**Kick-off: compact tracked robot chassis**

A group of technical colleges and municipal works departments is tendering for a small radio-driven tracked chassis. The colleges will teach on it. The works crews will put cameras and sensors on it for basements, service tunnels and wet yards. We plan 100 a year.

**Work**
- Carry 20 kg, centred on the deck, up and down a 30 degree slope.
- Turn on the spot with that load, and reach at least 0.9 m/s.
- Run 0.9 hours at a mean 250 W.
- Survive knocks against kerbs; allow 3 g with full payload.
- Do no damage to indoor floors.

**Size**
- Pass a 450 mm gap, go on a 750 mm shelf and stay under 180 mm high with plugs fitted and no payload.
- At least 20 mm of ground clearance.
- At most 20 kg with battery, so one person can lift it into a van.

**Fits**
- The crews' camera mast has six M2.5 fixings on a 64 mm circle.
- Payloads need 50 W at battery voltage, and CAN.
- The buyers own 29.4 V, 4 A chargers for 25.2 V lithium packs, and want to charge without opening the body.

**Safety and environment**
- IP54, with a driving light.
- An emergency stop on the vehicle, within reach of an open palm. It must stop the drives even if one of its circuits fails, and the vehicle must then hold on the slope without power.

**Upkeep**
- The tender scores repair by the buyers' own staff. A track must change with hand tools, without opening the sealed body.
- Bearings, shaft seals and screws must be standard catalogue sizes.

**Cost**
- Bids will be compared at about 7,000 euros. We need a factory cost below 3,500 euros, with tooling spread over three years.

Processes and suppliers are open.

The designer's answer:

**What the slope and the turn ask**

I start with weight. My estimate for the chassis is 15 kg, but a tally by groups could reach 16.5, so I size the drives for 36.5 kg gross, or 358 N.

On 30 degrees the slope takes 358 × 0.5 = 179 N. Rolling resistance at a tenth of the wheel load adds 31 N. That is 105 N a track.

Turning on the spot is worse. With 527 mm of track on the ground and friction of 0.8, the scrubbing moment is 0.8 × 358 × 0.527 / 4 = 38 N m. Tracks 318 mm apart need 119 N each to overcome it. At a sprocket pitch radius of 51.4 mm that is 6.1 N m, and rolling brings it to 7.0. The slope needs only 5.4.

The kerb case is 3 g on half the gross weight, which is 515 to 537 N for 35 to 36.5 kg. I put 525 N on any one wheel, idler or sprocket.

**Rigid or sprung, and where the motors go**

Sprung wheels would soften the kerb. They would also add pivots, springs and wear points on each side, and at about 1 m/s the cost aim doesn't allow them. I choose rigid track frames and accept that shocks reach the hull and payload. Sprocket and idler stand at the same height, with the lower run flat between them. Raising one end would ease turning, but would shorten the base that steadies a payload on the slope.

A 170 W motor with brake and planetary stage is 156 mm long. Two back to back need 312 mm, and a hull 220 mm wide inside can't take them. So each is a right-angle gear motor lying along its wall. The motors leave 72 mm between them, which takes the 60 mm wide driver. The battery stands behind them and the other electrics behind that.

Each motor gives 0.42 N m. Through 20:1 at 88 % that is 7.4 N m rated and 15 peak, against the 7.0 needed. At 190 rpm and 19 teeth of 17 mm pitch the track runs at 1.02 m/s.

**Keeping the track's pull out of the gearbox**

The sprocket overhangs, so I don't hang it on the gearbox's own bearings. A stainless 420 shaft runs in a 6003 and a 6004, 28 mm apart in an aluminium housing, and is driven through a key by the hollow gearbox shaft.

At peak torque the track pulls 15 / 0.0514 = 292 N. To be safe I add the full standing tension, about 125 N in each run. Combined with the kerb's 525 N that is about 755 N at the sprocket's middle, 44 mm outside the 6004. The lever ratio of 72 / 28 puts 1.9 kN on that bearing, against a static rating of 5. Bending at its 20 mm seat is 33 N m, or 42 MPa.

A 28 × 42 × 7 seal sits outside both bearings. The flange screws enter blind holes, so no water follows them in.

The aluminium sprocket centres on a 20 mm pilot. The 15 mm hexagon has play, so it doesn't fight the pilot. A stainless disc and one M8 screw clamp the hub against the shaft's shoulder. I estimate 8.5 kN of clamp after settling and 19 N m held by friction, above the 15 peak. That needs a test.

**A track that comes off without opening the hull**

Steel links would be heavy and would damage floors, so the track is rubber. A spliced belt would bring a stiff lump round to the sprocket on every turn. I mould an endless loop, 66 mm wide, round an aramid ply on a collapsing core. This is the one expensive mould I allow the project.

Guide lugs 14 mm wide run in 16 mm grooves in wheels and idler, and between two flanges on the sprocket. The lugs are 9.5 mm high, so lifting the loop clear of the grooves all round takes 2π × 9.5 = 60 mm of slack. The idler's slot gives only 19.5 mm of travel, which is enough for tension and too little for that.

So the track goes on at the bench. With the sprocket loose and 45 mm nearer the wheels, and the idler 9 mm forward, there is 2 × 54 = 108 mm of slack. The sprocket is then drawn out to its place. Frame, sprocket and track slide onto the robot together and are held by five M6 screws and the hub screw. Five 12 mm holes in the outer plate let the key through.

Each frame is two 3 mm laser-cut aluminium plates, 48 mm apart. Road wheels and upper rollers are the same piece, 50 mm across, turned from acetal. That makes 1,000 a year, and turning saves another mould. The idler is turned acetal too. All run on pairs of sealed 6001 bearings. M4 screws in milled blocks push the idler's axle back, and its own screws then clamp it.

**A dry box that carries 20 kg**

A milled or cast hull would need far more metal removed, or a large pattern, for 100 a year. I fold nose, floor and tail from one 2.28 mm sheet of 5052 aluminium and weld it between 4.76 mm laser-cut walls, which take the drives and frames. A 4.76 mm rim frames the hatch. The floor is 25 mm above ground.

The lid has two rails folded up from its own sheet, so no rail screws pierce the sealed deck. It seats on the heads of 30 closed rivet nuts, which leave the 1.5 mm foam gasket squeezed to 1 mm. Thirty screws are slow to undo, so charging, payload power and data each get a sealed socket on the lid. Six studs on a 64 mm circle take the mast.

The lamp and the stop button's pod are printed in nylon, which needs no tooling. The lamp's aim is fixed by two clamp screws.

**Stopping**

The button faces up on a pod behind the deck, 43 mm beyond its edge. An 80 mm palm reaches 40 mm from the button's centre, so it passes by 3 mm; a broad or gloved hand may not. The head is 10 mm below the deck, which leaves the tail clear for loading.

One contact drops the power relay. The other drops both brakes and the driver's enable. With no more than that, a fault that kept the second circuit live would leave the brakes lifted on the slope, with the motors cut. So brakes and enable must draw their current through a transistor on the control board, which only the first contact's circuit holds on, without the controller. That transistor isn't in the model yet: as drawn, either contact cuts the drive, but only the second sets the brakes. The brakes close by spring and hold 0.5 × 20 = 10 N m at each sprocket, where the slope asks 179 / 2 × 0.0514 = 4.6.

A payload that overhangs the tail would cover the button. Both loops therefore also run through the data socket, where a second button can replace the links in the plug.

**Supply, cables and assembly**

The pack is 7S4P, 25.2 V and 10 Ah, to suit the chargers. I buy it, along with the gear motors, driver, relay, radio, bearings, seals and connectors. The driver's power leads run along the left wall, and its control cable, the brake leads and the lamp lead along the right. No cable crosses a moving joint. The aerial stands outside, because the metal hull blocks radio.

The hull is welded, tapped and powder-coated. Each drive unit is built on the bench, lowered through the hatch, pushed through its wall and screwed from outside. Then come the lamp, the tray with its electrics, the battery, the plugs and the lid, and last the track units.

**Check against the brief**

- Payload and slope: met on torque, 7.4 N m rated against 5.4.
- Turn on the spot: to be tested. The 7.0 N m rests on an assumed friction of 0.8 and leaves only 5 % in hand; on a grippier floor the turn draws on peak torque, for short spells. Grip on wet slopes is to be tested.
- Speed: met at the motors' rated 24 V, 1.02 m/s; a nearly empty pack, at 21 V, gives just under 0.9. That is a miss, and stays open: the motors need a slightly faster winding, unless the buyers need the speed only on a fuller pack, which I have yet to ask.
- Running time: 252 Wh at 250 W gives 1.0 hour on paper; to be tested.
- 3 g knocks: the drive bearing has margin; the whole vehicle is to be tested.
- Width: met, 396 mm over the tension blocks.
- Length: met, 641 mm over the tracks, and 652 with the idler fully back.
- Height: met, 151 mm over the plugs.
- Ground clearance: met, 25 mm.
- Mass: estimated at 15 to 16.5 kg against 20; to be weighed.
- CAN: met, brought out at the data socket.
- Mast: met on thread and circle; the studs stand only 3.7 mm above the lid, so the thickness of the mast's foot is to be checked.
- Charger: met on voltage and current, once its lead carries the lid socket's plug.
- Payload power: met, 3 A at 21 V is 63 W on an empty pack.
- Driving light: fitted.
- IP54 and floor marking: to be tested.
- Stop: palm access isn't shown, even with a clear tail. It is to be tried with broad, gloved hands, and the pod lengthened if they catch the deck; an overhanging payload needs the second button. Either circuit cuts the drive: met. Holding on the slope: met on torque once the brakes drop, 10 N m against 4.6 at each sprocket, but missed if the second circuit stays live, until the transistor is added that lets the first contact drop them too. Before release the loaded chassis must have stopped and held on 30 degrees with each contact bridged in turn. Stopping on the slope is to be tested.
- Track change: met by layout, though the whole frame comes off with it.
- Standard bearings, seals and screws: met, though the M4 × 65 tie bolts are a less common length, to be kept as spares.
- Cost: not costed. Parts, labour and the track mould, spread over 300 chassis, must be summed against the 3,500 euros before release. The rigid frames, folded hull, common turned wheel and single track mould serve it.

design.py (build123d, millimetres) builds the pieces and their assembly, and ends with product, the parts list, where each made piece names the folder of its shop programs. Its other words: bodies: what moves as one, the first standing still; joins: how the copies of a body hold; joints: a tree, each at 0 in the pose drawn; stops: copies that meet at the end of a range; couples: gears, screws, belts and cables; rolls: how it runs on the floor; cables: drawn only; order: each copy with the way it comes from, and how far; show: about six seconds of the product at work; along: threaded on before the wire is fixed; bends: pressed aside as the other moves; carries: the load of its use; yearly: how many are made in a year; spec: the ratings, loads, sizes and flows of such a product; drives: what moves each axis; tools: tool points with their payload. Part 1 of 3:

FILE: design.py
"""Compact tracked robot chassis. X runs rearward from the sprocket axis, the left track is at -Y, Z is up."""

import math

from build123d import *


LEFT, RIGHT = SIDES = (-1, 1)
UP = (Align.CENTER, Align.CENTER, Align.MIN)
DOWN = (Align.CENTER, Align.CENTER, Align.MAX)
CLEAR = {3: 3.4, 4: 4.5, 5: 5.5, 6: 6.6, 8: 9}  # ISO 273 medium holes
THREAD_PITCH = {3: 0.5, 4: 0.7, 5: 0.8, 6: 1, 8: 1.25}
LEAD_IN = 0.5
EDGE_BREAK = 0.3

# Track
PITCH, TEETH, TRACK_PITCHES = 17, 19, 81
PITCH_R = PITCH * TEETH / (2 * math.pi)
CENTRES = PITCH * (TRACK_PITCHES - TEETH) / 2  # the idler is drawn up tight against the track
TRACK_Y, TRACK_W = 159, 66
TRACK_R, BELT_T = 48.5, 4.5
CORD_W, CORD_T = 58, 0.8  # the aramid ply on the pitch line carries the pull
REST_ROOT, REST_TIP, REST_L, REST_AT = 2.2, 1.4, 10, 15  # pockets under each rib, left by the mould's rests that carry the ply
RIB_H, RIB_ROOT, RIB_TIP, RIB_END_TAPER = 4, 4.5, 3, 2
LUG_H, LUG_ROOT, LUG_TIP, LUG_L = 4, 5.2, 3.2, 10.5  # 80 Shore A; the nylon fabric that faces the lugs is not drawn
GUIDE_H, GUIDE_L, GROOVE_W = 9.5, 14, 16
GUIDE_TAPER = 2  # both ends of a guide lug slope, and lead it into the grooves of wheels and idler
FIRST_RIB_X = 2
AXLE_Z = TRACK_R + BELT_T + RIB_H

# Sprocket
RING_W = 11
GAP_ROOT_R, GAP_R, GAP_FLANK, TOOTH_TIP_R = 42.5, 2.5, 14, 2
DISH_R, DISH_NECK_R, DISH_NECK_Z, DISH_FLOOR_R, DISH_FLOOR_Z = 36.5, 20, 29, 16, 16
DISH_STEP_R, DISH_STEP = 18.5, 3
WAIST_R, WAIST_Z, STEP_R, STEP_ZS, CONE_R = 26, 30, 34, (41, 49), 37.5  # the drum between the rings
GUIDE_T, GUIDE_LEAD = 3, 1  # two flanges on the drum lead the guide lugs
SPOKES, WINDOW_W, WINDOW_FROM, WINDOW_TO, WINDOW_R = 12, 9.5, 21.5, 36, 3
PORT_W, PORT_FROM, PORT_TO = 6.5, 28.5, 37.5
NOSE_RECESS_D, NOSE_RECESS = 50, 4  # room for the bearing housing
PILOT_D, PILOT_L, PILOT_PLAY, PILOT_SHORT = 20, 5, 0.02, 0.5  # H7/g6 at the shaft's shoulder: it centres the hub and takes the track's pull
HEX_AF, HEX_PLAY = 15, 0.14  # the hexagon stays clear, so that the pilot alone centres the hub
HUB_DISC_D, HUB_DISC_T = 27, 5
HUB_SCREW, HUB_SCREW_L, HUB_HEAD_D, HUB_KEY = 8, 25, 17.92, 5  # ISO 10642, flush in the disc
# The hub screw, A4-80 at 20 N m, clamps with 11 kN, and 8.5 once settled. The shoulder then stays shut to 45 N m, where a kerb at peak torque
# gives 22 and a stone under the track 33; its friction carries 19 N m, so the hexagon doesn't work in its play at the peak torque of 15

# Hull
BELLY_T, WALL_T, RIM_T = 2.28, 4.76, 4.76
HULL_INSIDE = 220
WALL_Y = HULL_INSIDE / 2 + WALL_T
NOSE_X, FLOOR_Z, HULL_TOP, CHIN, GLACIS = -32, 25, 110, 18, 40
DECK_X, DECK_L, DECK_W = 219, 446, 229
HATCH_X, HATCH_L, HATCH_W, HATCH_R = 225, 402, 194, 5  # the rim is wider in front, where it ties the two drives' walls
SOCKET_NOTCH_L, SOCKET_NOTCH = 26, 5  # room for the outer socket's nut
DECK_FRONT, TAIL_X = DECK_X - DECK_L / 2, DECK_X + DECK_L / 2
GLACIS_END = (DECK_FRONT - BELLY_T * math.sin(math.radians(GLACIS)), HULL_TOP + BELLY_T * math.cos(math.radians(GLACIS)))
NOSE_TOP = GLACIS_END[1] - (GLACIS_END[0] - NOSE_X) * math.tan(math.radians(GLACIS))
HULL_LINE = [GLACIS_END, (NOSE_X, NOSE_TOP), (NOSE_X, FLOOR_Z + CHIN), (NOSE_X + CHIN, FLOOR_Z), (TAIL_X, FLOOR_Z), (TAIL_X, HULL_TOP)]
BOSS_D, BOSS_SPIGOT, SPIGOT_PLAY, BOSS_THREAD, BOSS_DRILLED = 20, 14, 0.4, 14.5, 17.5
TAIL_Z, SWITCH_Y, AERIAL_Y = 82, -75, 55  # main switch and aerial
STOP_HOLE, PANEL_HOLE, GROMMET_HOLE = 16.2, 12.2, 8

# Lid
LID_T = 2.28
GASKET_T = 1.5  # closed-cell EPDM, squeezed by a third where the lid seats on the rivet nuts' heads
RIVET_D, RIVET_HEAD_D, RIVET_HEAD_T, RIVET_L, RIVET_NECK, RIVET_THREAD = 7, 10, 1, 17, 6.8, 15  # closed-end rivet nuts M5
SEAL_T, SEAL_SQUEEZED = 1, 0.8  # flat rubber seals of sockets, switch and aerial
RIM_TOP = HULL_TOP + RIM_T
LID_Z = RIM_TOP + RIVET_HEAD_T
LID_TOP = LID_Z + LID_T
LID_PITCH, LID_GRID = (43, 42), (11, 6)
LID_SCREWS = [((i - (LID_GRID[0] - 1) / 2) * LID_PITCH[0], (j - (LID_GRID[1] - 1) / 2) * LID_PITCH[1])
              for i in range(LID_GRID[0]) for j in range(LID_GRID[1]) if i in (0, LID_GRID[0] - 1) or j in (0, LID_GRID[1] - 1)]
RAIL_L, RAIL_H, RAIL_CORNER = 406, 18, 4
RAIL_BOLT_PITCH, RAIL_BOLT_Z = 189.5, 12
RELIEF_W, RELIEF_PAST = 2.4, 1.2  # bend reliefs at the rails' ends
MAST_AT, MAST_CIRCLE, MAST_HOLE, MAST_STUD = (187, 65), 64, 6, 2.5  # flush-head clinch studs and a bung, from below
SOCKET_X, SOCKET_Y, SOCKET_PITCH = 324, 65, 26.5
SOCKET_YS = [SOCKET_Y + k * SOCKET_PITCH for k in (-1, 0, 1)]

# Track frame
PLATE_T, FRAME_GAP = 3.04, 48
INNER_FACE, OUTER_FACE = TRACK_Y - FRAME_GAP / 2, TRACK_Y + FRAME_GAP / 2
BOSS_L = INNER_FACE - PLATE_T - WALL_Y
FRAME_X, WHEEL_PITCH, ROLLER_PITCH = 257, 129, 172
WHEEL_D, WHEEL_W, WHEEL_GROOVE_D, WHEEL_EDGE = 50, 42, 30, 1
WHEEL_RING_D, WHEEL_RING = 34, 0.6
WHEEL_DROP = TRACK_R - WHEEL_D / 2
ROAD_WHEELS = [(FRAME_X + k * WHEEL_PITCH, AXLE_Z - WHEEL_DROP) for k in (-1, 0, 1)]
ROLLERS = [(FRAME_X + k * ROLLER_PITCH / 2, AXLE_Z + WHEEL_DROP) for k in (-1, 1)]
WHEELS = ROAD_WHEELS + ROLLERS
LOBE_R, TOP_SAG, BOTTOM_SAG = 10.5, 7.5, 3.7
ARM_R, ARM_END_X, ARM_TOP_X, ARM_BOTTOM_X = 26.5, 538.5, 455, 475
MOUNTS = [(FRAME_X + k * dx, z) for dx, z in ((47.5, 69.5), (64, 41.5)) for k in (-1, 1)] + [(421, AXLE_Z)]
KEY_HOLE_D = 12
TIES = [(FRAME_X - ROLLER_PITCH / 2, 42.5), (FRAME_X, 72), (FRAME_X + ROLLER_PITCH / 2, 42.5), (431.5, AXLE_Z + 19), (462, AXLE_Z - 19)]
FRAME_SPACER, NUT_SLEEVE = (9.5, CLEAR[4], FRAME_GAP), (6.3, 4.2, 5)  # outside, bore, length
WEBS = [(FRAME_X - 63, 58.5, 60), (FRAME_X + 63, 58.5, 120), (444, AXLE_Z + 8, 45), (444, AXLE_Z - 8, -45)]
WEB_T, WEB_W, TAB_W, TAB_L, TAB_PLAY = 1.9, 17, 12, 1.6, 0.45  # cross webs behind the slits
IDLER_RIM_R, IDLER_RECESS, IDLER_HUB_D = 41, 7, 40
IDLER_HOLES, IDLER_HOLE_D, IDLER_HOLE_R = 8, 14, 31
WHEEL_CORE, IDLER_CORE = WHEEL_W - 2 * WHEEL_RING, WHEEL_W - 2 * IDLER_RECESS
WHEEL_BEARING = (12, 28, 8, 17.1)  # 6001-2RS: bore, outside, width, inner ring
SEAT_D, THROUGH_D = 27.9, 24  # the bearings are pressed into the acetal, and hold it between their outer rings
AXLE_D, AXLE_SHOULDER_D, AXLE_SHORT, AXLE_THREAD, AXLE_DRILLED = 11.99, 15.8, 0.1, 12, 15
WHEEL_SPACER, IDLER_SPACER = ((AXLE_SHOULDER_D, 12.1, (FRAME_GAP - core) / 2) for core in (WHEEL_CORE, IDLER_CORE))
BLOCK_X, BLOCK_W, BLOCK_H, BLOCK_T, BLOCK_HOLES, PUSH_Z = 504, 15, 36, 12, 22, 5
PUSH_SCREW_L = 45
TAKE_UP = (-9, 10.5)  # the idler's travel in its slots; the inner plate has a second tension block
# Tension: about 125 N in each run, at which 20 N sinks the upper run 7 mm between the rollers; the axle screws then clamp it

# Drive, all inside the hull and the sprocket
GEAR_D, GEAR_L, RATIO = 52, 38, 20
BARREL_D, BARREL_X, MOTOR_X, MOTOR_L, BRAKE_L, MOTOR_Z = 50, 28, 64, 90, 30, -15  # planetary stage, motor and brake lie along the wall
GEAR_PILOT_D, GEAR_PILOT_L, GEAR_CIRCLE, GEAR_THREAD, GEAR_DRILLED = 35, 2, 44, 8.5, 11
GEAR_BORE, GEAR_PLAY, OUTPUT_D = 14, 0.04, 20
CROWN_R, CROWN_ZS, PINION_R, ROTOR_D, ROTOR_L, ROTOR_SHAFT_D = 18, (-27, -8), 6, 29, 70, 8
KEY_B, KEY_L, KEY_T1, KEY_T2, KEY_Z, KEY_GRIP = 5, 25, 3, 2.3, -14.5, 0.03  # DIN 6885 A 5 x 5, tight in its P9 seat
FLANGE_D, FLANGE_ZS, FLANGE_CORNER = 71, (18, 33), 4
FLANGE_CIRCLE, FLANGE_ANGLES, FLANGE_TURN, FLANGE_THREAD, FLANGE_DRILLED = 61, (-85, -30, 30, 85), 45, 10.5, 12
DOWEL_D, DOWEL_L, DOWEL_IN, DOWEL_GRIP, DOWEL_PLAY = 5, 12, 8, 0.02, 0.2
GEAR_FACE = HULL_INSIDE / 2 - FLANGE_ZS[1]
MOTOR_Y = GEAR_FACE + MOTOR_Z
# The sprocket's load comes 2.6 times on the outer bearing: 2 kN on a kerb at peak torque, against its static rating of 5 kN
DRIVE_BEARING, DRIVE_BEARING_Z = (20, 42, 12, 27), 32  # 6004-2RS
INBOARD_BEARING, INBOARD_BEARING_Z = (17, 35, 10, 22.8), 5  # 6003-2RS
BORE_OVER, SEAT_OVER = 0.02, 0.01  # H7 and k6
WEB_BORE, END_FLOAT = 32, 0.2  # the web between the bearings locates the shaft both ways
WEB_Z, SHOULDER_Z = INBOARD_BEARING_Z + INBOARD_BEARING[2], DRIVE_BEARING_Z + DRIVE_BEARING[2]
LAND_D, SEAL_W, SEAL_LEAD_D, SEAL_LEAD = 28, 7, 25.3, 30  # DIN 3760 AS 28 x 42 x 7, outside both bearings, with that standard's lead-in
SEAL_Z = SHOULDER_Z + 0.5
HOUSING_L, HOUSING_NOSE_D, NOSE_PLAY = SEAL_Z + SEAL_W, 47, 0.3
CLIP_GROOVE_D, CLIP_GROOVE_W, CLIP_T, CLIP_LAND = 16.2, 1.1, 1, 1.7  # DIN 471 17 x 1
SHAFT_END_Z, STUB_Z, LAND_Z = -30, INBOARD_BEARING_Z - CLIP_GROOVE_W - CLIP_LAND, SHOULDER_Z + 1
RELIEF_D, SHOULDER_D = 19.6, 25
SPROCKET_Z = TRACK_Y - TRACK_W / 2 - GEAR_FACE
COLLAR_Z = SPROCKET_Z + NOSE_RECESS
HUB_DRAW = 0.3  # the shaft ends short, so that the hub disc clamps the sprocket
HUB_FREE_D, HUB_FREE, HUB_THREAD, HUB_DRILLED = 8.4, 7, 22, 26  # the blind thread begins deep, so that the screw has a length to stretch
SHAFT_TIP_Z = SPROCKET_Z + DISH_FLOOR_Z - HUB_DRAW
MOTOR_RPM, MOTOR_TORQUE, MOTOR_PEAK, GEAR_EFFICIENCY = 3800, 0.42, 0.85, 0.88
LEAD_R, PHASE_X, HALL_X, BRAKE_LEAD_X = 31, 125, 143, 172

# Stop button, on a yellow pod behind the deck, so far out that a palm of 80 passes the deck's edge. Nothing stands above the deck there; both
# stop loops also run through the data socket, for a second button on top of a payload or mast
POD_Y, POD_Z, POD_H, POD_W, POD_L, POD_WALL, POD_CORNER = -20, 58, 44, 36, 61, 2.5, 4
POD_FLANGE, POD_FLANGE_T, POD_SCREWS, POD_BOSS_D = (55, 62), 6, (38, 47), 13
POD_FOOT_D, POD_FOOT = 9, 1  # the feet seat on the tail, and leave the gasket two thirds of its thickness
POD_LEAD_Z, POD_LEAD_HOLE, POD_LEAD_BORE = 49, 16, 12
STOP_X, POD_TOP = TAIL_X + POD_FOOT + POD_L - 19, POD_Z + POD_H / 2

# Head lamp; its own X runs rearward from the pivot, its Z across the hull
LAMP_AT, LAMP_TILT = (-42, 109.5), 11  # clamped at this aim by its two pivot screws, with no joint to tilt it
LAMP_L, CHEEK_T, CHEEK_PROUD, CHEEK_FRONT = 140, 2.5, 1.1, -10.7
LAMP_FRONT, LAMP_HALF, LAMP_BULGE, LAMP_TAIL_X, LAMP_TAIL_R = -6.7, 11.1, 0.9, 23.8, 7
TRUNNION_D, TRUNNION_L, INSERT_D, INSERT_L = 12, 5, 6, 7
CHEEK_SLOT = (16, 10, 3, 1)  # middle, length, width, depth
LENS_T, LENS_PLAY = 2, 0.2
LAMP_WALL, LAMP_ROOM_L = 2.2, 124
LED_BOARD, LED_BOARD_X, LED_SCREW_PITCH, LED_HOLE_D, LED_POST_D = (120, 15, 1.6), -1, 110, 2.4, 7
LAMP_CABLE_D, LAMP_CABLE_AT = 3, 14  # the cable passes the glacis under the lamp
LAMP_BUSH_D, LAMP_BUSH_L, LAMP_BUSH_OUT = 5, 4, 4.3  # the cable's seal in the lamp
BRACKET_T, BRACKET_W, BRACKET_AT = 2.28, 12, 15
BRACKET_FOOT = 19  # under the lamp
BRACKET_Y = LAMP_L / 2 + TRUNNION_L

# Equipment
TRAY_T, TRAY_X, TRAY_L, TRAY_W = 2.28, 305.5, 237, 188
TONGUE_FROM, TONGUE_W = 25, 66  # it carries the driver between the two motors
TRAY_Z = FLOOR_Z + BELLY_T
TRAY_TOP = TRAY_Z + TRAY_T
TRAY_STUDS = [(31, 0), (194, -84), (194, 84), (296, -84), (296, 84), (410, -84), (410, -6)]
WELD_STUD_HOLE = 7
BATTERY_X, BATTERY, VOLTS = 242, (80, 140, 70), 25.2
PAD_T, PAD_SQUEEZED, PAD_INSET = 4, 3, 6
BATTERY_Z, BATTERY_BACK = TRAY_TOP + PAD_SQUEEZED, BATTERY_X + BATTERY[0] / 2
POWER_PLUG, POWER_PLUG_AT = (8, 16, 10), (-45, 86)  # XT60: height, width, length outside its socket; y, z
CHARGE_PLUG, CHARGE_PLUG_AT = (5.2, 10.2, 8), (55, 62)  # XT30
PLUG_DEPTH, PLUG_GRIP = 5, 0.04
KERB_L, KERB_H, BATTERY_PLAY = 60, 30, 0.5
KERB_Y = BATTERY[1] / 2 + BATTERY_PLAY + TRAY_T
STRAP_T, STRAP_W, STRAP_FOOT, STRAP_HOLE_IN, STRAP_HOLE_PITCH = 1.52, 60, 17, 6, 36
STRAP_LEG, STRAP_H = BATTERY[0] / 2 + BATTERY_PLAY, PAD_SQUEEZED + BATTERY[2]
STRAP_HALF = STRAP_LEG + STRAP_T + STRAP_FOOT
STRAP_HOLES = [(i * (STRAP_HALF - STRAP_HOLE_IN), j * STRAP_HOLE_PITCH / 2) for i in (-1, 1) for j in (-1, 1)]
EAR_T = 3
DRIVER_X, DRIVER, DRIVER_EAR, DRIVER_HOLES = 109, (116, 60, 26), 13, (129, 44)
# Each job has a plug of its own, which enters no other socket of the driver: length, width, height
DRIVER_PLUG, SUPPLY_PLUG, SIGNAL_PLUG, CONTROL_PLUG = (20, 7.5, 9), (16, 9, 9), (14, 4.5, 9), (9.5, 10.5, 9)
PLUG_Y, SUPPLY_PLUG_X, FIN_X = 18, 66, 96
DRIVER_TOP = TRAY_TOP + DRIVER[2]
DRIVER_SOCKETS = {DRIVER_PLUG: [Pos(PHASE_X, s * PLUG_Y) for s in SIDES], SUPPLY_PLUG: [Pos(SUPPLY_PLUG_X, -PLUG_Y)],
                  SIGNAL_PLUG: [Pos(HALL_X, s * PLUG_Y) for s in SIDES], CONTROL_PLUG: [Pos(SUPPLY_PLUG_X, PLUG_Y)]}
FUSE, FUSE_EARS = (44, 16, 20), [(-14, -14.5), (14, 14.5)]
FUSES = [Pos(340, -41, TRAY_TOP), Pos(392, -45, TRAY_TOP) * Rot(Z=90)]  # main and control fuse
RELAY_AT, RELAY, RELAY_EAR, RELAY_TAB_R, RELAY_TAB_H = (345, -78), (28, 28, 25), 21, 8, 9
RECEIVER_AT, RECEIVER = (352, -4), (45, 28, 16)
EQUIPMENT_STUDS = [*[(DRIVER_X + i * DRIVER_HOLES[0] / 2, j * DRIVER_HOLES[1] / 2) for i in (-1, 1) for j in (-1, 1)],
                   *[tuple((fuse * Pos(*ear)).position)[:2] for fuse in FUSES for ear in FUSE_EARS], (RELAY_AT[0] + RELAY_EAR, RELAY_AT[1])]
STRAP_STUDS = [(BATTERY_X + x, y) for x, y in STRAP_HOLES]
CLIP_XS, CLIP_Z, STUD_FLANGE = (150, 260), 88.5, 1
CLIP_BAND, CLIP_W, CLIP_REACH, CLIP_GAP = 1.2, 10, 8, 0.2
CLIP_D = 10  # power leads run along the left wall, signal leads along the right
BOARD_AT, BOARD, BOARD_HOLES, BOARD_HOLE_D = (367, 52), (104, 72, 1.6), (95, 63), 3.2
STANDOFF_L, STANDOFF_D = 10, 4.2
BOARD_Z = TRAY_Z + STANDOFF_L
BOARD_TOP = BOARD_Z + BOARD[2]
STANDOFFS = [(BOARD_AT[0] + i * BOARD_HOLES[0] / 2, BOARD_AT[1] + j * BOARD_HOLES[1] / 2) for i in (-1, 1) for j in (-1, 1)]
# No two jobs share a family and a number of poles; the two brakes are switched together, so their plugs may change places
VH2, MICRO_FIT = (2, 3.96, 7.9, 8.5, 16), (2, 3, 9.7, 4.4, 17)  # pins, pitch, length, width, mated height
XH2, XH3, XH4, XH5, XH7 = ((pins, 2.5, 2.5 * pins + 2.4, 5.8, 10) for pins in (2, 3, 4, 5, 7))
PH2, PH3 = ((pins, 2, 2 * pins + 1.9, 4.5, 8) for pins in (2, 3))
CONNECTOR_NAMES = {VH2: "Power connector", MICRO_FIT: "Payload connector", XH2: "Two-way connector", XH3: "Three-way connector", XH4: "Four-way connector",
                   XH5: "Five-way connector", XH7: "Seven-way connector", PH2: "Lamp connector", PH3: "Receiver connector"}
HEADERS = {"supply": (VH2, -33, -28, 0), "payload": (MICRO_FIT, -45, -13.5, 90), "data": (XH7, -45, 13, 90),
           "receiver": (PH3, -17, -29, 0), "coil": (XH3, 2, -29, 0), "stop": (XH4, 33, -30, 0),
           "driver": (XH5, -31, 29, 0), "lamp": (PH2, -14, 29, 0), "left brake": (XH2, 18, 29, 0), "right brake": (XH2, 32, 31, 0)}
STOP_TRAVEL, STOP_PANEL, STOP_DEEP, STOP_TABS = 4, POD_WALL + SEAL_SQUEEZED, 34, (13.3, 8.8)
SWITCH_PIVOT, SWITCH_THROW, SWITCH_DEEP, SWITCH_TABS = 7.8, 26, 28, (-9.5, 0)
AERIAL_L, AERIAL_FOOT_D, AERIAL_SHANK = 30, 14, 8
SOCKET_COLLAR, SOCKET_DEEP, SOCKET_PINS = 7, 13, (3, 7, 2)  # payload power, data with the stop loops, charging
SOCKET_Z, SOCKET_TOP = LID_TOP + SEAL_SQUEEZED, SOCKET_COLLAR + 4.5

ON_GLACIS = Plane.XZ.location * Pos(NOSE_X, NOSE_TOP) * Rot(Z=GLACIS)  # X up the slope, Y out of it, Z to the left
ON_LAMP = Plane.XZ.location * Pos(*LAMP_AT) * Rot(Z=LAMP_TILT)
PIVOT = (ON_GLACIS.inverse() * ON_LAMP).position


def revolved(points):
    """The half section through (radius, z) points, ready to revolve about Z."""
    with BuildSketch(Plane.XZ) as half:
        Polygon(*points, align=None)
    return half.sketch


def mirrored(points):
    """A half section that is the same on both sides of z = 0."""
    return points + [(r, -z) for r, z in reversed(points)]


def bent_strip(points, thickness, outer_radii):
    """The section of a folded sheet that lies to the left of a line of corners."""
    with BuildSketch() as section:
        with BuildLine():
            FilletPolyline(*points, radius=outer_radii)
            offset(amount=thickness, side=Side.LEFT, kind=Kind.INTERSECTION)
        make_face()
    return section.sketch


def on_glacis(up, y, out=0):
    """A place on the glacis, with Z pointing out of the hull."""
    return ON_GLACIS * Pos(up, out, -y) * Rot(X=-90)


def on_tail(y, out=0, z=TAIL_Z):
    """A place on the tail, with Z pointing out of the hull and X down."""
    return Pos(TAIL_X + out, y, z) * Rot(Y=90)


# ---------------------------------------------------------------- hull and lid


TAIL_HOLES = [(SWITCH_Y, TAIL_Z, PANEL_HOLE), (AERIAL_Y, TAIL_Z, CLEAR[6]), (POD_Y, POD_LEAD_Z, POD_LEAD_HOLE),
              *[(POD_Y + p.position.Y, POD_Z - p.position.X, CLEAR[5]) for p in GridLocations(*POD_SCREWS, 2, 2)]]
FLANGE_HOLES, DOWEL_HOLE = [Rot(Z=angle) * Pos(FLANGE_CIRCLE / 2, 0) for angle in FLANGE_ANGLES], Pos(FLANGE_CIRCLE / 2, 0)


def make_hull_belly():
    with BuildPart() as belly:
        extrude(Plane.XZ * bent_strip(HULL_LINE, BELLY_T, 2 * BELLY_T), amount=HULL_INSIDE / 2, both=True)
        for place, d in [(on_glacis(LAMP_CABLE_AT, 0), GROMMET_HOLE), *[(on_tail(y, z=z), d) for y, z, d in TAIL_HOLES]]:
            with Locations(place):
                Hole(d / 2, 2 * BELLY_T)
    return belly.part


def make_hull_side():
    with BuildPart() as side:
        with BuildSketch():
            with BuildLine():
                FilletPolyline(*HULL_LINE, radius=2 * BELLY_T)
                Polyline(HULL_LINE[-1], (DECK_FRONT, HULL_TOP), GLACIS_END)
            make_face()
            with Locations(*MOUNTS):
                Circle((BOSS_SPIGOT + SPIGOT_PLAY) / 2, mode=Mode.SUBTRACT)
            with Locations(Location((0, AXLE_Z), FLANGE_TURN)):
                Circle((HOUSING_NOSE_D + NOSE_PLAY) / 2, mode=Mode.SUBTRACT)
                with Locations(*FLANGE_HOLES):
                    Circle(CLEAR[5] / 2, mode=Mode.SUBTRACT)
                with Locations(DOWEL_HOLE):
                    Circle((DOWEL_D + DOWEL_PLAY) / 2, mode=Mode.SUBTRACT)
        extrude(amount=WALL_T)
    return side.part


def hatch_ring():
    """The outline that rim and gasket share."""
    with BuildSketch() as ring:
        RectangleRounded(DECK_L, DECK_W, 1)
        with Locations((HATCH_X - DECK_X, 0)):
            RectangleRounded(HATCH_L, HATCH_W, HATCH_R, mode=Mode.SUBTRACT)
        with Locations((SOCKET_X - DECK_X, HATCH_W / 2)):
            RectangleRounded(SOCKET_NOTCH_L, 2 * SOCKET_NOTCH, 3, mode=Mode.SUBTRACT)
    return ring.sketch


def make_hull_rim():
    with BuildPart() as rim:
        extrude(hatch_ring(), amount=RIM_T)
        with Locations(*LID_SCREWS):
            Hole(RIVET_D / 2)
    return rim.part


def make_lid_gasket():
    with BuildPart() as gasket:
        extrude(hatch_ring(), amount=GASKET_T)
        with Locations(*LID_SCREWS):
            Hole(RIVET_HEAD_D / 2 + 0.2)
    return gasket.part


def make_frame_boss():
    r, spigot = BOSS_D / 2, BOSS_SPIGOT / 2
    with BuildPart() as boss:
        revolve(revolved([(0, -WALL_T), (spigot - EDGE_BREAK, -WALL_T), (spigot, EDGE_BREAK - WALL_T), (spigot, 0), (r, 0),
                          (r, BOSS_L - LEAD_IN), (r - LEAD_IN, BOSS_L), (0, BOSS_L)]), Axis.Z)
        with Locations((0, 0, BOSS_L)):
            Hole(6 / 2, BOSS_THREAD)  # M6
            Hole(5 / 2, BOSS_DRILLED)
    return boss.part


RAIL_LINE = [(-DECK_W / 2, RAIL_H), (-DECK_W / 2, 0), (DECK_W / 2, 0), (DECK_W / 2, RAIL_H)]
MAST_STUDS = [(MAST_AT[0] + p.position.X, MAST_AT[1] + p.position.Y) for p in PolarLocations(MAST_CIRCLE / 2, 6, 30)]
LID_HOLES = [(x - DECK_X, y, d) for places, d in (([(SOCKET_X, y) for y in SOCKET_YS], PANEL_HOLE), ([MAST_AT], MAST_HOLE), (MAST_STUDS, MAST_STUD)) for x, y in places]


def lid_ends():
    """The flat ends of the lid, beyond the rails."""
    with BuildSketch() as ends:
        RectangleRounded(DECK_L, DECK_W, 1)
        Rectangle(RAIL_L, DECK_W, mode=Mode.SUBTRACT)
        with GridLocations(RAIL_L + RELIEF_W, DECK_W, 2, 2):
            SlotOverall(2 * (2 * LID_T + RELIEF_PAST + RELIEF_W / 2), RELIEF_W, rotation=90, mode=Mode.SUBTRACT)
    return ends.sketch


def make_lid():
    with BuildPart() as lid:
        extrude(Plane.YZ * bent_strip(RAIL_LINE, LID_T, 2 * LID_T), amount=RAIL_L / 2, both=True)
        fillet(lid.edges().filter_by(Axis.Y).group_by(Axis.Z)[-1], RAIL_CORNER)
        extrude(lid_ends(), amount=LID_T)
        with Locations(*LID_SCREWS):
            Hole(CLEAR[5] / 2, 2 * LID_T)
        for x, y, d in LID_HOLES:
            with Locations((x, y)):
                Hole(d / 2)
        with BuildSketch(Plane.XZ):
            with Locations(*[(k * RAIL_BOLT_PITCH, RAIL_BOLT_Z) for k in (-1, 0, 1)]):
                Circle(CLEAR[4] / 2)
        extrude(amount=DECK_W, both=True, mode=Mode.SUBTRACT)
    return lid.part


def pod_flange():
    """The outline that the pod's flange and its gasket share."""
    with BuildSketch() as flange:
        RectangleRounded(*POD_FLANGE, POD_CORNER)
        RectangleRounded(POD_H - 2 * POD_WALL, POD_W - 2 * POD_WALL, POD_CORNER - POD_WALL, mode=Mode.SUBTRACT)
    return flange.sketch


def make_stop_pod():
    """Open toward the tail; its top, which takes the button, is at -X."""
    with BuildPart() as pod:
        Box(POD_H, POD_W, POD_L, align=UP)
        fillet(pod.edges().filter_by(lambda edge: edge.center().Z > 0), POD_CORNER)
        offset(amount=-POD_WALL, openings=pod.faces().sort_by(Axis.Z)[0])
        extrude(pod_flange(), amount=POD_FLANGE_T)
        with GridLocations(*POD_SCREWS, 2, 2):
            Cylinder(POD_BOSS_D / 2, INSERT_L + 3, align=UP)
            Cylinder(POD_FOOT_D / 2, POD_FOOT, align=DOWN)
            with Locations((0, 0, -POD_FOOT)):
                Hole(INSERT_D / 2, INSERT_L + 1.5)
        with Locations(Pos(-POD_H / 2, 0, STOP_X - TAIL_X - POD_FOOT) * Rot(Y=-90)):
            Hole(STOP_HOLE / 2, 2 * POD_WALL)
    return pod.part


def make_pod_gasket():
    with BuildPart() as gasket:
        extrude(pod_flange(), amount=GASKET_T)
        with GridLocations(*POD_SCREWS, 2, 2):
            Hole(POD_FOOT_D / 2 + 0.2)
    return gasket.part


# ---------------------------------------------------------------- track and sprocket


def track_stations():
    """The place of each pitch on the belt's inner face, with Y pointing out of the loop."""
    half_turn, places = math.pi * PITCH_R, []
    for k in range(TRACK_PITCHES):
        lower, along = divmod(FIRST_RIB_X + k * PITCH, CENTRES + half_turn)
        turned = math.degrees(max(along - CENTRES, 0) / PITCH_R)
        start = Pos(CENTRES, 0) * Rot(Z=180) if lower else Pos(0, 0)
        places.append(start * Pos(min(along, CENTRES), 0) * Rot(Z=-turned) * Pos(0, TRACK_R))
    return places


def cleat(root, tip, foot, height):
    """A tapered rib or lug that stands on y = foot and is rooted 1 deep in the belt."""
    sunk = foot - math.copysign(1, height)
    corners = [(root / 2, sunk), (root / 2, foot), (tip / 2, foot + height), (-tip / 2, foot + height), (-root / 2, foot), (-root / 2, sunk)]
    return corners if height > 0 else corners[::-1]


def make_track_cord():
    with BuildPart() as cord:
        with BuildSketch():
            with Locations((CENTRES / 2, 0)):
                SlotCenterToCenter(CENTRES, 2 * PITCH_R + CORD_T)
                SlotCenterToCenter(CENTRES, 2 * PITCH_R - CORD_T, mode=Mode.SUBTRACT)
        extrude(amount=CORD_W / 2, both=True)
        with Locations((CENTRES / 2, -PITCH_R)):
            Box(CORD_T, CORD_T, TRACK_W)  # the cord's two ends are led out to the edges
    return cord.part


def make_track():
    cord = make_track_cord()
    with BuildPart() as cleats:  # what stands on the belt at one pitch
        with BuildSketch():
            Polygon(*cleat(RIB_ROOT, RIB_TIP, BELT_T, RIB_H), align=None)
        extrude(amount=TRACK_W / 2, both=True)
        with BuildSketch(Plane.ZY):
            Polygon(*cleat(TRACK_W, TRACK_W - 2 * RIB_END_TAPER, BELT_T, RIB_H), align=None)
        extrude(amount=RIB_ROOT, both=True, mode=Mode.INTERSECT)
        for height, length, middle in ((LUG_H, LUG_L, (LUG_L - TRACK_W) / 2), (GUIDE_H, GUIDE_L, 0), (LUG_H, LUG_L, (TRACK_W - LUG_L) / 2)):
            with BuildSketch(Plane.XY.offset(middle)):
                Polygon(*cleat(LUG_ROOT, LUG_TIP, 0, -height), align=None)
            extrude(amount=length / 2, both=True)
        with BuildSketch(Plane.ZY):
            Polygon((GUIDE_L / 2, 0), (GUIDE_L / 2 - GUIDE_TAPER, -GUIDE_H), (GUIDE_L / 2, -GUIDE_H), align=None)
            mirror(about=Plane.YZ)
        extrude(amount=LUG_ROOT, both=True, mode=Mode.SUBTRACT)
    with BuildPart() as pockets:
        with BuildSketch(*[Plane.XY.offset(s * REST_AT) for s in SIDES]):
            Polygon(*cleat(REST_ROOT, REST_TIP, 0, PITCH_R - TRACK_R), align=None)
        extrude(amount=REST_L / 2, both=True)
    with BuildPart() as track:
        with BuildSketch():
            with Locations((CENTRES / 2, 0)):
                SlotCenterToCenter(CENTRES, 2 * (TRACK_R + BELT_T))
                SlotCenterToCenter(CENTRES, 2 * TRACK_R, mode=Mode.SUBTRACT)
        extrude(amount=TRACK_W / 2, both=True)
        with Locations(*track_stations()):
            add(cleats.part)
            add(pockets.part, mode=Mode.SUBTRACT)
        add(cord, mode=Mode.SUBTRACT)
    return track.part


def tooth_outline():
    """The toothed ring, with a gap on +Y."""
    flank, seat = math.radians(GAP_FLANK), GAP_ROOT_R + GAP_R
    foot = (GAP_R * math.cos(flank), seat - GAP_R * math.sin(flank))
    mouth = (foot[0] + 2 * LUG_H * math.sin(flank), foot[1] + 2 * LUG_H * math.cos(flank))
    with BuildSketch() as gap:
        with BuildLine():
            ThreePointArc((-foot[0], foot[1]), (0, GAP_ROOT_R), foot)
            Polyline(foot, mouth, (-mouth[0], mouth[1]), (-foot[0], foot[1]))
        make_face()
    with BuildSketch() as ring:
        Circle(TRACK_R)
        with PolarLocations(0, TEETH):
            add(gap.sketch, mode=Mode.SUBTRACT)
        fillet([v for v in ring.vertices() if abs(math.hypot(v.X, v.Y) - TRACK_R) < 0.01], TOOTH_TIP_R)
    return ring.sketch


SPROCKET_DISH = [(DISH_R, TRACK_W), (DISH_NECK_R, DISH_NECK_Z), (DISH_STEP_R, DISH_FLOOR_Z + DISH_STEP),
                 (DISH_FLOOR_R, DISH_FLOOR_Z + DISH_STEP), (DISH_FLOOR_R, DISH_FLOOR_Z)]
SPROCKET_DRUM = [(WAIST_R, RING_W), (WAIST_R, WAIST_Z), *[(STEP_R, z) for z in STEP_ZS], (CONE_R, TRACK_W - RING_W)]
HUB_SEAT = [(NOSE_RECESS_D / 2, NOSE_RECESS), (PILOT_D / 2 + LEAD_IN, NOSE_RECESS), (PILOT_D / 2, NOSE_RECESS + LEAD_IN), (PILOT_D / 2, NOSE_RECESS + PILOT_L + PILOT_SHORT)]
GUIDE_FLANGE = [(WAIST_R, GROOVE_W / 2), (TRACK_R - GUIDE_LEAD, GROOVE_W / 2), (TRACK_R, GROOVE_W / 2 + GUIDE_LEAD),
                (TRACK_R, GROOVE_W / 2 + GUIDE_T), (WAIST_R, GROOVE_W / 2 + GUIDE_T)]  # from the track's middle
PORT_DEPTH = (TRACK_W - GROOVE_W) / 2  # through the inner ring and the inner flange, so that mud falls out


def window_outline():
    """The wedge between two spokes, on +X."""
    with BuildSketch() as window:
        Polygon((WINDOW_FROM + WINDOW_R, 0), *[(WINDOW_TO - WINDOW_R, k * (WINDOW_W / 2 - WINDOW_R)) for k in (-1, 1)], align=None)
        offset(amount=WINDOW_R)
    return window.sketch


def make_sprocket():
    window = window_outline()
    with BuildPart() as sprocket:
        extrude(tooth_outline(), amount=TRACK_W)
        revolve(revolved([(TRACK_R + 1, RING_W), *SPROCKET_DRUM, (TRACK_R + 1, TRACK_W - RING_W)]), Axis.Z, mode=Mode.SUBTRACT)
        for s in SIDES:
            revolve(revolved([(r, TRACK_W / 2 + s * z) for r, z in GUIDE_FLANGE]), Axis.Z)
        revolve(revolved([(0, TRACK_W), *SPROCKET_DISH, (0, DISH_FLOOR_Z)]), Axis.Z, mode=Mode.SUBTRACT)
        revolve(revolved([(0, 0), (NOSE_RECESS_D / 2, 0), *HUB_SEAT, (0, HUB_SEAT[-1][1])]), Axis.Z, mode=Mode.SUBTRACT)
        with BuildSketch(Plane.XY.offset(DISH_NECK_Z)):
            with PolarLocations(0, SPOKES):
                add(window)
        extrude(amount=TRACK_W, mode=Mode.SUBTRACT)
        with BuildSketch():
            with PolarLocations((PORT_FROM + PORT_TO) / 2, SPOKES):
                SlotOverall(PORT_TO - PORT_FROM, PORT_W)
        extrude(amount=PORT_DEPTH, mode=Mode.SUBTRACT)
        with BuildSketch():
            RegularPolygon(HEX_AF / 2, 6, major_radius=False)
        extrude(amount=DISH_FLOOR_Z, mode=Mode.SUBTRACT)
    return sprocket.part


def make_hub_disc():
    with BuildPart() as disc:
        Cylinder(HUB_DISC_D / 2, HUB_DISC_T, align=UP)
        chamfer(disc.edges().filter_by(GeomType.CIRCLE), EDGE_BREAK)
        with Locations((0, 0, HUB_DISC_T)):
            CounterSinkHole(CLEAR[HUB_SCREW] / 2, HUB_HEAD_D / 2, counter_sink_angle=90)
    return disc.part


# ---------------------------------------------------------------- drive; z = 0 is the gearbox's face


INNER_BORE, OUTER_BORE = ((size[1] + BORE_OVER) / 2 for size in (INBOARD_BEARING, DRIVE_BEARING))
INNER_SEAT = [(INNER_BORE + LEAD_IN, 0), (INNER_BORE, LEAD_IN), (INNER_BORE, WEB_Z), (WEB_BORE / 2, WEB_Z)]
OUTER_SEAT = [(OUTER_BORE + LEAD_IN, HOUSING_L), (OUTER_BORE, HOUSING_L - LEAD_IN), (OUTER_BORE, DRIVE_BEARING_Z - END_FLOAT), (WEB_BORE / 2, DRIVE_BEARING_Z - END_FLOAT)]
STUB_R, INBOARD_SEAT_R, DRIVE_SEAT_R = (GEAR_BORE - GEAR_PLAY) / 2, (INBOARD_BEARING[0] + SEAT_OVER) / 2, (DRIVE_BEARING[0] + SEAT_OVER) / 2
PILOT_R, HEX_Z = (PILOT_D - PILOT_PLAY) / 2, COLLAR_Z + PILOT_L
LAND_END_Z = COLLAR_Z - (LAND_D - SEAL_LEAD_D) / 2 / math.tan(math.radians(SEAL_LEAD))


def flange_outline():
    """Round, but for two flats that leave the seams of nose and floor 3.7 of room; X points away from the chin."""
    with BuildSketch() as flange:
        with Locations((GEAR_D / 2 * math.sqrt(2), 0)):
            RectangleRounded(2 * GEAR_D, 2 * GEAR_D, GEAR_D / 2, rotation=45)
        Circle(FLANGE_D / 2, mode=Mode.INTERSECT)
        fillet([v for v in flange.vertices() if abs(v.Y) > GEAR_D / 2], FLANGE_CORNER)
    return flange.sketch


def make_bearing_housing():
    body, nose, (back, face), c = GEAR_D / 2, HOUSING_NOSE_D / 2, FLANGE_ZS, LEAD_IN
    with BuildPart() as housing:
        revolve(revolved([(0, 0), (body - c, 0), (body, c), (body, back), (nose, back), (nose, HOUSING_L - c), (nose - c, HOUSING_L), (0, HOUSING_L)]), Axis.Z)
        extrude(Plane.XY.offset(back) * flange_outline(), amount=face - back)
        revolve(revolved([(0, 0), *INNER_SEAT, *reversed(OUTER_SEAT), (0, HOUSING_L)]), Axis.Z, mode=Mode.SUBTRACT)
        with PolarLocations(GEAR_CIRCLE / 2, 4):
            Hole(4 / 2, GEAR_THREAD)  # M4
            Hole(3.3 / 2, GEAR_DRILLED)
        with Locations((0, 0, face)):
            with Locations(*FLANGE_HOLES):
                Hole(5 / 2, FLANGE_THREAD)  # M5, blind, so that no water passes the screws
                Hole(4.2 / 2, FLANGE_DRILLED)
            with Locations(DOWEL_HOLE):
                Hole((DOWEL_D - DOWEL_GRIP) / 2, DOWEL_IN + 1)
    return housing.part


def make_drive_shaft():
    inboard, seat, groove, c = INBOARD_SEAT_R, DRIVE_SEAT_R, CLIP_GROOVE_D / 2, LEAD_IN
    with BuildPart() as shaft:
        revolve(revolved([(0, SHAFT_END_Z), (STUB_R - c, SHAFT_END_Z), (STUB_R, SHAFT_END_Z + c), (STUB_R, STUB_Z),
                          (inboard - c, STUB_Z), (inboard, STUB_Z + c), (inboard, STUB_Z + CLIP_LAND), (groove, STUB_Z + CLIP_LAND),
                          (groove, INBOARD_BEARING_Z), (inboard, INBOARD_BEARING_Z), (inboard, WEB_Z),
                          (RELIEF_D / 2, WEB_Z), (RELIEF_D / 2, DRIVE_BEARING_Z - 1), (seat, DRIVE_BEARING_Z), (seat, SHOULDER_Z),
                          (SHOULDER_D / 2, SHOULDER_Z), (SHOULDER_D / 2, LAND_Z), (LAND_D / 2, LAND_Z), (LAND_D / 2, LAND_END_Z),
                          (SEAL_LEAD_D / 2, COLLAR_Z), (PILOT_R, COLLAR_Z), (PILOT_R, HEX_Z - c), (PILOT_R - c, HEX_Z), (0, HEX_Z)]), Axis.Z)
        with BuildSketch(Plane.XY.offset(HEX_Z)):
            RegularPolygon((HEX_AF - HEX_PLAY) / 2, 6, major_radius=False)
        extrude(amount=SHAFT_TIP_Z - HEX_Z)
        revolve(revolved([(HEX_AF / 2 - c, SHAFT_TIP_Z), (HEX_AF / 2 - c + 3, SHAFT_TIP_Z - 3), (HEX_AF / 2 - c + 3, SHAFT_TIP_Z)]), Axis.Z, mode=Mode.SUBTRACT)
        with BuildSketch(Plane.YZ.offset(GEAR_BORE / 2 - KEY_T1)):
            with Locations((0, KEY_Z)):
                SlotOverall(KEY_L, KEY_B - KEY_GRIP, rotation=90)
        extrude(amount=KEY_B, mode=Mode.SUBTRACT)
        with Locations((0, 0, SHAFT_TIP_Z)):
            Hole(HUB_FREE_D / 2, HUB_FREE)
            Hole(HUB_SCREW / 2, HUB_THREAD)  # M8
            Hole(6.8 / 2, HUB_DRILLED)
    return shaft.part


def make_gearbox_case():
    """The bevel gears' case about Z, and the barrel of the planetary stage along X."""
    with BuildPart() as case:
        Cylinder(GEAR_D / 2, GEAR_L, align=DOWN)
        Box(BARREL_X + 2, GEAR_D, GEAR_L, align=(Align.MIN, Align.CENTER, Align.MAX))
        Cylinder(GEAR_PILOT_D / 2 - 0.01, GEAR_PILOT_L, align=UP)
        with Locations(Pos(MOTOR_X, 0, MOTOR_Z) * Rot(Y=90)):
            Cylinder(BARREL_D / 2, MOTOR_X - BARREL_X, align=DOWN)
            Hole(PINION_R + 0.5, MOTOR_X)
        with Locations((0, 0, CROWN_ZS[0])):
            Cylinder(CROWN_R + 1, CROWN_ZS[1] - CROWN_ZS[0], align=UP, mode=Mode.SUBTRACT)
        Hole(OUTPUT_D / 2 + 0.03)
        with PolarLocations(GEAR_CIRCLE / 2, 4, FLANGE_TURN):
            Hole(CLEAR[4] / 2)
    return case.part


def make_gearbox_output():
    """The hollow shaft with its crown wheel."""
    with BuildPart() as output:
        Cylinder(OUTPUT_D / 2, GEAR_L, align=DOWN)
        with Locations((0, 0, CROWN_ZS[0] + 0.05)):
            Cylinder(OUTPUT_D / 2 + 1.5, CROWN_ZS[1] - CROWN_ZS[0] - 0.1, align=UP)
            Cylinder(CROWN_R, MOTOR_Z - PINION_R - 1 - CROWN_ZS[0], align=UP)
        Hole(GEAR_BORE / 2)
        Box(GEAR_BORE / 2 + KEY_T2, KEY_B, GEAR_L, align=(Align.MIN, Align.CENTER, Align.MAX), mode=Mode.SUBTRACT)
    return output.part


def make_motor_stator():
    with BuildPart() as stator:
        Cylinder(GEAR_D / 2, MOTOR_L, align=UP)
        chamfer(stator.edges().filter_by(GeomType.CIRCLE), LEAD_IN)
        with Locations(*[Pos(0, 0, x - MOTOR_X) * Rot(Y=-90) for x in (PHASE_X, HALL_X)]):  # sleeves of the phase and Hall leads
            Cylinder(4.5, LEAD_R, align=UP)
        with Locations((0, 0, MOTOR_L / 2)):
            Cylinder(ROTOR_D / 2 + 0.5, ROTOR_L + 0.2, mode=Mode.SUBTRACT)
        Hole(ROTOR_SHAFT_D / 2 + 0.03)
    return stator.part


def make_motor_rotor():
    """Its shaft is drawn on to the bevel pinion, without the planets between them."""
    pinion = CROWN_R - PINION_R + 0.5 - MOTOR_X
    with BuildPart() as rotor:
        with Locations((0, 0, MOTOR_L / 2)):
            Cylinder(ROTOR_D / 2, ROTOR_L)
        with Locations((0, 0, pinion)):
            Cylinder(ROTOR_SHAFT_D / 2, MOTOR_L + BRAKE_L - 10 - pinion, align=UP)
            Cylinder(PINION_R, PINION_R, align=UP)
    return rotor.part


def make_motor_brake():
    """Springs press its disc on the rotor's tail until the coil lifts them; the inside is not drawn."""
    with BuildPart() as brake:
        Cylinder(GEAR_D / 2, BRAKE_L, align=UP)
        chamfer(brake.edges().sort_by(Axis.Z)[-1], 2)
        with Locations(Pos(0, 0, BRAKE_LEAD_X - MOTOR_X - MOTOR_L) * Rot(Y=-90)):
            Cylinder(3, LEAD_R, align=UP)
        Hole(ROTOR_SHAFT_D / 2 + 0.1, BRAKE_L - 8)
    return brake.part


def make_shaft_key():
    with BuildPart() as key:
        with BuildSketch():
            SlotOverall(KEY_L, KEY_B)
        extrude(amount=KEY_B)
        chamfer(key.edges().group_by(Axis.Z)[0] + key.edges().group_by(Axis.Z)[-1], EDGE_BREAK)
    return key.part


def make_shaft_circlip():
    inner = CLIP_GROOVE_D / 2
    with BuildPart() as clip:
        with BuildSketch():
            with Locations((0, 0.5)):
                Circle(inner + 1.8)
            with Locations((0, -inner - 1)):
                Rectangle(10.4, 6)
            Circle(inner + 3.8, mode=Mode.INTERSECT)
            Circle(inner, mode=Mode.SUBTRACT)
            with Locations((0, -inner)):
                Rectangle(3, inner, mode=Mode.SUBTRACT)
            with Locations((-3.3, -9.5), (3.3, -9.5)):
                Circle(0.85, mode=Mode.SUBTRACT)
        extrude(amount=CLIP_T)
    return clip.part


def make_shaft_seal():
    """Its main lip faces outward, against the water."""
    r, outer = LAND_D / 2, OUTER_BORE
    with BuildPart() as seal:
        revolve(revolved([(outer, 0), (outer, SEAL_W), (outer - 1.5, SEAL_W), (outer - 1.5, 1.8), (r + 2.4, 1.8), (r + 2.4, SEAL_W - 1), (r + 1, SEAL_W - 1),
                          (r, SEAL_W - 2.2), (r, SEAL_W - 2.8), (r + 1, 1.6), (r, 1.2), (r, 0.8), (r + 1.5, 0)]), Axis.Z)
    return seal.part


def make_bearing_inner(size):
    bore, _, width, ring = size
    with BuildPart() as inner:
        Cylinder(ring / 2, width, align=UP)
        Hole(bore / 2)
    return inner.part


def make_bearing_outer(size):
    _, outside, width, ring = size
    with BuildPart() as outer:
        Cylinder(outside / 2, width, align=UP)
        with Locations((0, 0, 0), (0, 0, width)):
            Cylinder((3 * outside + ring) / 8, 0.6, mode=Mode.SUBTRACT)  # the seals lie below the faces
        Hole(ring / 2 + 0.05)
    return outer.part

# ---------------------------------------------------------------- track frames


def plate_outline():
    """What the inner and the outer plate share: the lobed edge, axle holes, tie holes and slots."""
    first, middle, last = ROAD_WHEELS
    front, rear = ROLLERS
    lean = math.degrees(math.atan2(front[1] - first[1], front[0] - first[0])) + 90
    top = math.degrees(2 * math.atan2(2 * TOP_SAG, ROLLER_PITCH))
    low = math.degrees(2 * math.atan2(2 * BOTTOM_SAG, WHEEL_PITCH))
    on = lambda lobe, angle: (lobe[0] + LOBE_R * math.cos(math.radians(angle)), lobe[1] + LOBE_R * math.sin(math.radians(angle)))
    arm_top, arm_bottom = AXLE_Z + ARM_R, AXLE_Z - ARM_R
    with BuildSketch() as plate:
        with BuildLine():
            Line(on(first, lean), on(front, lean))
            RadiusArc(on(front, lean), on(front, 90 - top), LOBE_R)
            ThreePointArc(on(front, 90 - top), (FRAME_X, front[1] + LOBE_R - TOP_SAG), on(rear, 90 + top))
            RadiusArc(on(rear, 90 + top), on(rear, 90 - low), LOBE_R)
            TangentArc((ARM_TOP_X, arm_top), on(rear, 90 - low), tangent=(-1, 0))
            Line((ARM_TOP_X, arm_top), (ARM_END_X, arm_top))
            ThreePointArc((ARM_END_X, arm_top), (ARM_END_X + ARM_R, AXLE_Z), (ARM_END_X, arm_bottom))
            Line((ARM_END_X, arm_bottom), (ARM_BOTTOM_X, arm_bottom))
            TangentArc((ARM_BOTTOM_X, arm_bottom), on(last, low - 90), tangent=(-1, 0))
            for lobe, before in ((last, middle), (middle, first)):
                RadiusArc(on(lobe, low - 90), on(lobe, -90 - low), LOBE_R)
                ThreePointArc(on(lobe, -90 - low), (lobe[0] - WHEEL_PITCH / 2, lobe[1] - LOBE_R + BOTTOM_SAG), on(before, low - 90))
            RadiusArc(on(first, low - 90), on(first, lean), LOBE_R)
        make_face()
        with Locations(*WHEELS):
            Circle(CLEAR[6] / 2, mode=Mode.SUBTRACT)
        with Locations(*TIES, *[(BLOCK_X, AXLE_Z + k * BLOCK_HOLES / 2) for k in (-1, 1)]):
            Circle(CLEAR[4] / 2, mode=Mode.SUBTRACT)
        with Locations((CENTRES + sum(TAKE_UP) / 2, AXLE_Z)):
            SlotOverall(TAKE_UP[1] - TAKE_UP[0] + 6, CLEAR[6], mode=Mode.SUBTRACT)  # the M6 axle screw stops at both ends
        with Locations(*[Location((x, z), angle) for x, z, angle in WEBS]):
            Rectangle(TAB_W + TAB_PLAY, WEB_T + TAB_PLAY, mode=Mode.SUBTRACT)
    return plate.sketch


def side_plate(mount_hole):
    with BuildPart() as plate:
        extrude(plate_outline(), amount=PLATE_T, dir=(0, 0, 1))
        with Locations(*MOUNTS):
            Hole(mount_hole / 2)
    return plate.part


def make_outer_plate():
    return side_plate(KEY_HOLE_D)


def make_inner_plate():
    return side_plate(CLEAR[6])


def make_cross_web():
    with BuildPart() as web:
        with BuildSketch():
            Rectangle(WEB_W, FRAME_GAP)
            Rectangle(TAB_W, FRAME_GAP + 2 * TAB_L)
        extrude(amount=WEB_T / 2, both=True)
    return web.part


def plain_ring(outside, bore, length):
    """A turned distance ring with broken outer edges."""
    with BuildPart() as ring:
        Cylinder(outside / 2, length, align=UP)
        chamfer(ring.edges().filter_by(GeomType.CIRCLE), EDGE_BREAK)
        Hole(bore / 2)
    return ring.part


def make_frame_spacer():
    return plain_ring(*FRAME_SPACER)


def make_nut_sleeve():
    return plain_ring(*NUT_SLEEVE)


def bearing_bore(width):
    """Half of the bore of a wheel that is so wide over its two bearings."""
    seat, floor = SEAT_D / 2, width / 2 - WHEEL_BEARING[2]
    return [(THROUGH_D / 2, floor), (seat, floor), (seat, width / 2 - LEAD_IN), (seat + LEAD_IN, width / 2)]


def twin_disc(half_section, radius):
    with BuildPart() as wheel:
        revolve(revolved(mirrored(half_section)), Axis.Z)
        rims = wheel.edges().filter_by(GeomType.CIRCLE).filter_by(lambda e: abs(e.radius - radius) < 0.01).group_by(Axis.Z)
        fillet(rims[0] + rims[-1], WHEEL_EDGE)
    return wheel.part


WHEEL_FACE = [*bearing_bore(WHEEL_CORE), (WHEEL_RING_D / 2, WHEEL_CORE / 2), (WHEEL_RING_D / 2 + WHEEL_RING, WHEEL_W / 2)]
IDLER_FACE = [*bearing_bore(IDLER_CORE), (IDLER_RIM_R - 1, IDLER_CORE / 2), (IDLER_RIM_R, WHEEL_W / 2)]


def make_wheel():
    r = WHEEL_D / 2
    return twin_disc([*WHEEL_FACE, (r, WHEEL_W / 2), (r, GROOVE_W / 2), (WHEEL_GROOVE_D / 2, GROOVE_W / 2)], r)


def make_idler():
    with BuildPart() as idler:
        add(twin_disc([*IDLER_FACE, (TRACK_R, WHEEL_W / 2), (TRACK_R, GROOVE_W / 2), (IDLER_HUB_D / 2, GROOVE_W / 2)], TRACK_R))
        with PolarLocations(IDLER_HOLE_R, IDLER_HOLES):
            Hole(IDLER_HOLE_D / 2)
    return idler.part


def axle_section(core):
    """Half of an axle whose shoulder lies between the bearings of a wheel of that width."""
    end, shoulder = FRAME_GAP / 2 - AXLE_SHORT, core / 2 - WHEEL_BEARING[2]
    return [(0, end), (AXLE_D / 2 - LEAD_IN, end), (AXLE_D / 2, end - LEAD_IN), (AXLE_D / 2, shoulder), (AXLE_SHOULDER_D / 2, shoulder)]


def axle(core):
    with BuildPart() as part:
        revolve(revolved(mirrored(axle_section(core))), Axis.Z)
        with Locations(*[(0, 0, k * (FRAME_GAP / 2 - AXLE_SHORT)) for k in (-1, 1)]):
            Hole(6 / 2, AXLE_THREAD)  # M6
            Hole(5 / 2, AXLE_DRILLED)
    return part.part


def make_wheel_axle():
    return axle(WHEEL_CORE)


def make_idler_axle():
    return axle(IDLER_CORE)


def make_wheel_spacer():
    return plain_ring(*WHEEL_SPACER)


def make_idler_spacer():
    return plain_ring(*IDLER_SPACER)


def make_tension_block():
    with BuildPart() as block:
        with BuildSketch():
            SlotOverall(BLOCK_H, BLOCK_W, rotation=90)
        extrude(amount=BLOCK_T)
        chamfer(block.edges().group_by(Axis.Z)[-1], LEAD_IN)
        with GridLocations(0, BLOCK_HOLES, 1, 2):
            Hole(4 / 2)  # M4
        with Locations(Pos(0, 0, PUSH_Z) * Rot(Y=90)):
            Hole(4 / 2)  # M4
    return block.part


# ---------------------------------------------------------------- head lamp

LAMP_BUSH = on_glacis(LAMP_CABLE_AT, 0, LAMP_BUSH_OUT)


def lamp_section(grow, front):
    """The lamp's drop-shaped section, so much larger than its shell, cut off square at the front."""
    half, tail = LAMP_HALF + grow, LAMP_TAIL_R + grow
    shoulder = (LAMP_TAIL_X + tail * math.sin(math.radians(15)), tail * math.cos(math.radians(15)))
    with BuildSketch() as section:
        with BuildLine():
            for way in (1, -1):
                SagittaArc((front, way * half), (shoulder[0], way * shoulder[1]), way * LAMP_BULGE)
            ThreePointArc(shoulder, (LAMP_TAIL_X + tail, 0), (shoulder[0], -shoulder[1]))
            Line((front, -half), (front, half))
        make_face()
    return section.sketch


def make_lamp_body():
    inside = LAMP_L / 2 - CHEEK_T
    with BuildPart() as lamp:
        extrude(lamp_section(0, LAMP_FRONT), amount=inside, both=True)
        for s in SIDES:
            extrude(Pos(0, 0, s * (inside + CHEEK_T / 2)) * lamp_section(CHEEK_PROUD, CHEEK_FRONT), amount=CHEEK_T / 2, both=True)
        Cylinder(TRUNNION_D / 2, 2 * BRACKET_Y)
        with BuildSketch(*[Plane.XY.offset(s * LAMP_L / 2) for s in SIDES]):
            with Locations((CHEEK_SLOT[0], 0)):
                SlotOverall(*CHEEK_SLOT[1:3])
        extrude(amount=CHEEK_SLOT[3], both=True, mode=Mode.SUBTRACT)
        with Locations(ON_LAMP.inverse() * LAMP_BUSH):
            Cylinder(LAMP_BUSH_D / 2 + 2, LAMP_BUSH_L + 1, align=UP)
            Cylinder(LAMP_BUSH_D / 2, 2 * LAMP_BUSH_L, align=UP, mode=Mode.SUBTRACT)
        extrude(lamp_section(-LAMP_WALL, LAMP_FRONT), amount=LAMP_ROOM_L / 2, both=True, mode=Mode.SUBTRACT)
        with Locations(*[Pos(LED_BOARD_X, 0, s * LED_SCREW_PITCH / 2) * Rot(Y=90) for s in SIDES]):
            Cylinder(LED_POST_D / 2, LAMP_TAIL_X + LAMP_TAIL_R - LAMP_WALL / 2 - LED_BOARD_X, align=UP)
            Hole(1.7 / 2, 7)  # pilots for the board's screws
        with Locations(*[(0, 0, s * BRACKET_Y) for s in SIDES]):
            Hole(INSERT_D / 2, INSERT_L + 1.5)
    return lamp.part


def make_lamp_lens():
    with BuildPart() as lens:
        Box(LAMP_L - 2 * CHEEK_T - 2 * LENS_PLAY, 2 * LAMP_HALF, LENS_T, align=UP)
    return lens.part


def make_led_board():
    with BuildPart() as board:
        Box(*LED_BOARD, align=UP)
        with GridLocations(LED_SCREW_PITCH, 0, 2, 1):
            Hole(LED_HOLE_D / 2)
    return board.part


def bracket_arm():
    """The upright of a lamp bracket, from the end of its bend to the pivot."""
    root, r = 2 * BRACKET_T, BRACKET_W / 2
    tangents = []
    for way in (-1, 1):
        corner = Vector(BRACKET_AT + way * r, root + BRACKET_T)
        reach = corner - Vector(PIVOT.X, PIVOT.Y)
        turn = math.atan2(reach.Y, reach.X) + way * math.acos(r / reach.length)
        tangents.append((PIVOT.X + r * math.cos(turn), PIVOT.Y + r * math.sin(turn)))
    with BuildSketch() as arm:
        with BuildLine():
            edge = Polyline(tangents[0], *[(BRACKET_AT + way * r, root + up) for way, up in ((-1, BRACKET_T), (-1, 0), (1, 0), (1, BRACKET_T))], tangents[1])
            TangentArc(tangents[1], tangents[0], tangent=edge % 1)
        make_face()
        with Locations((PIVOT.X, PIVOT.Y)):
            Circle(CLEAR[5] / 2, mode=Mode.SUBTRACT)
    return arm.sketch
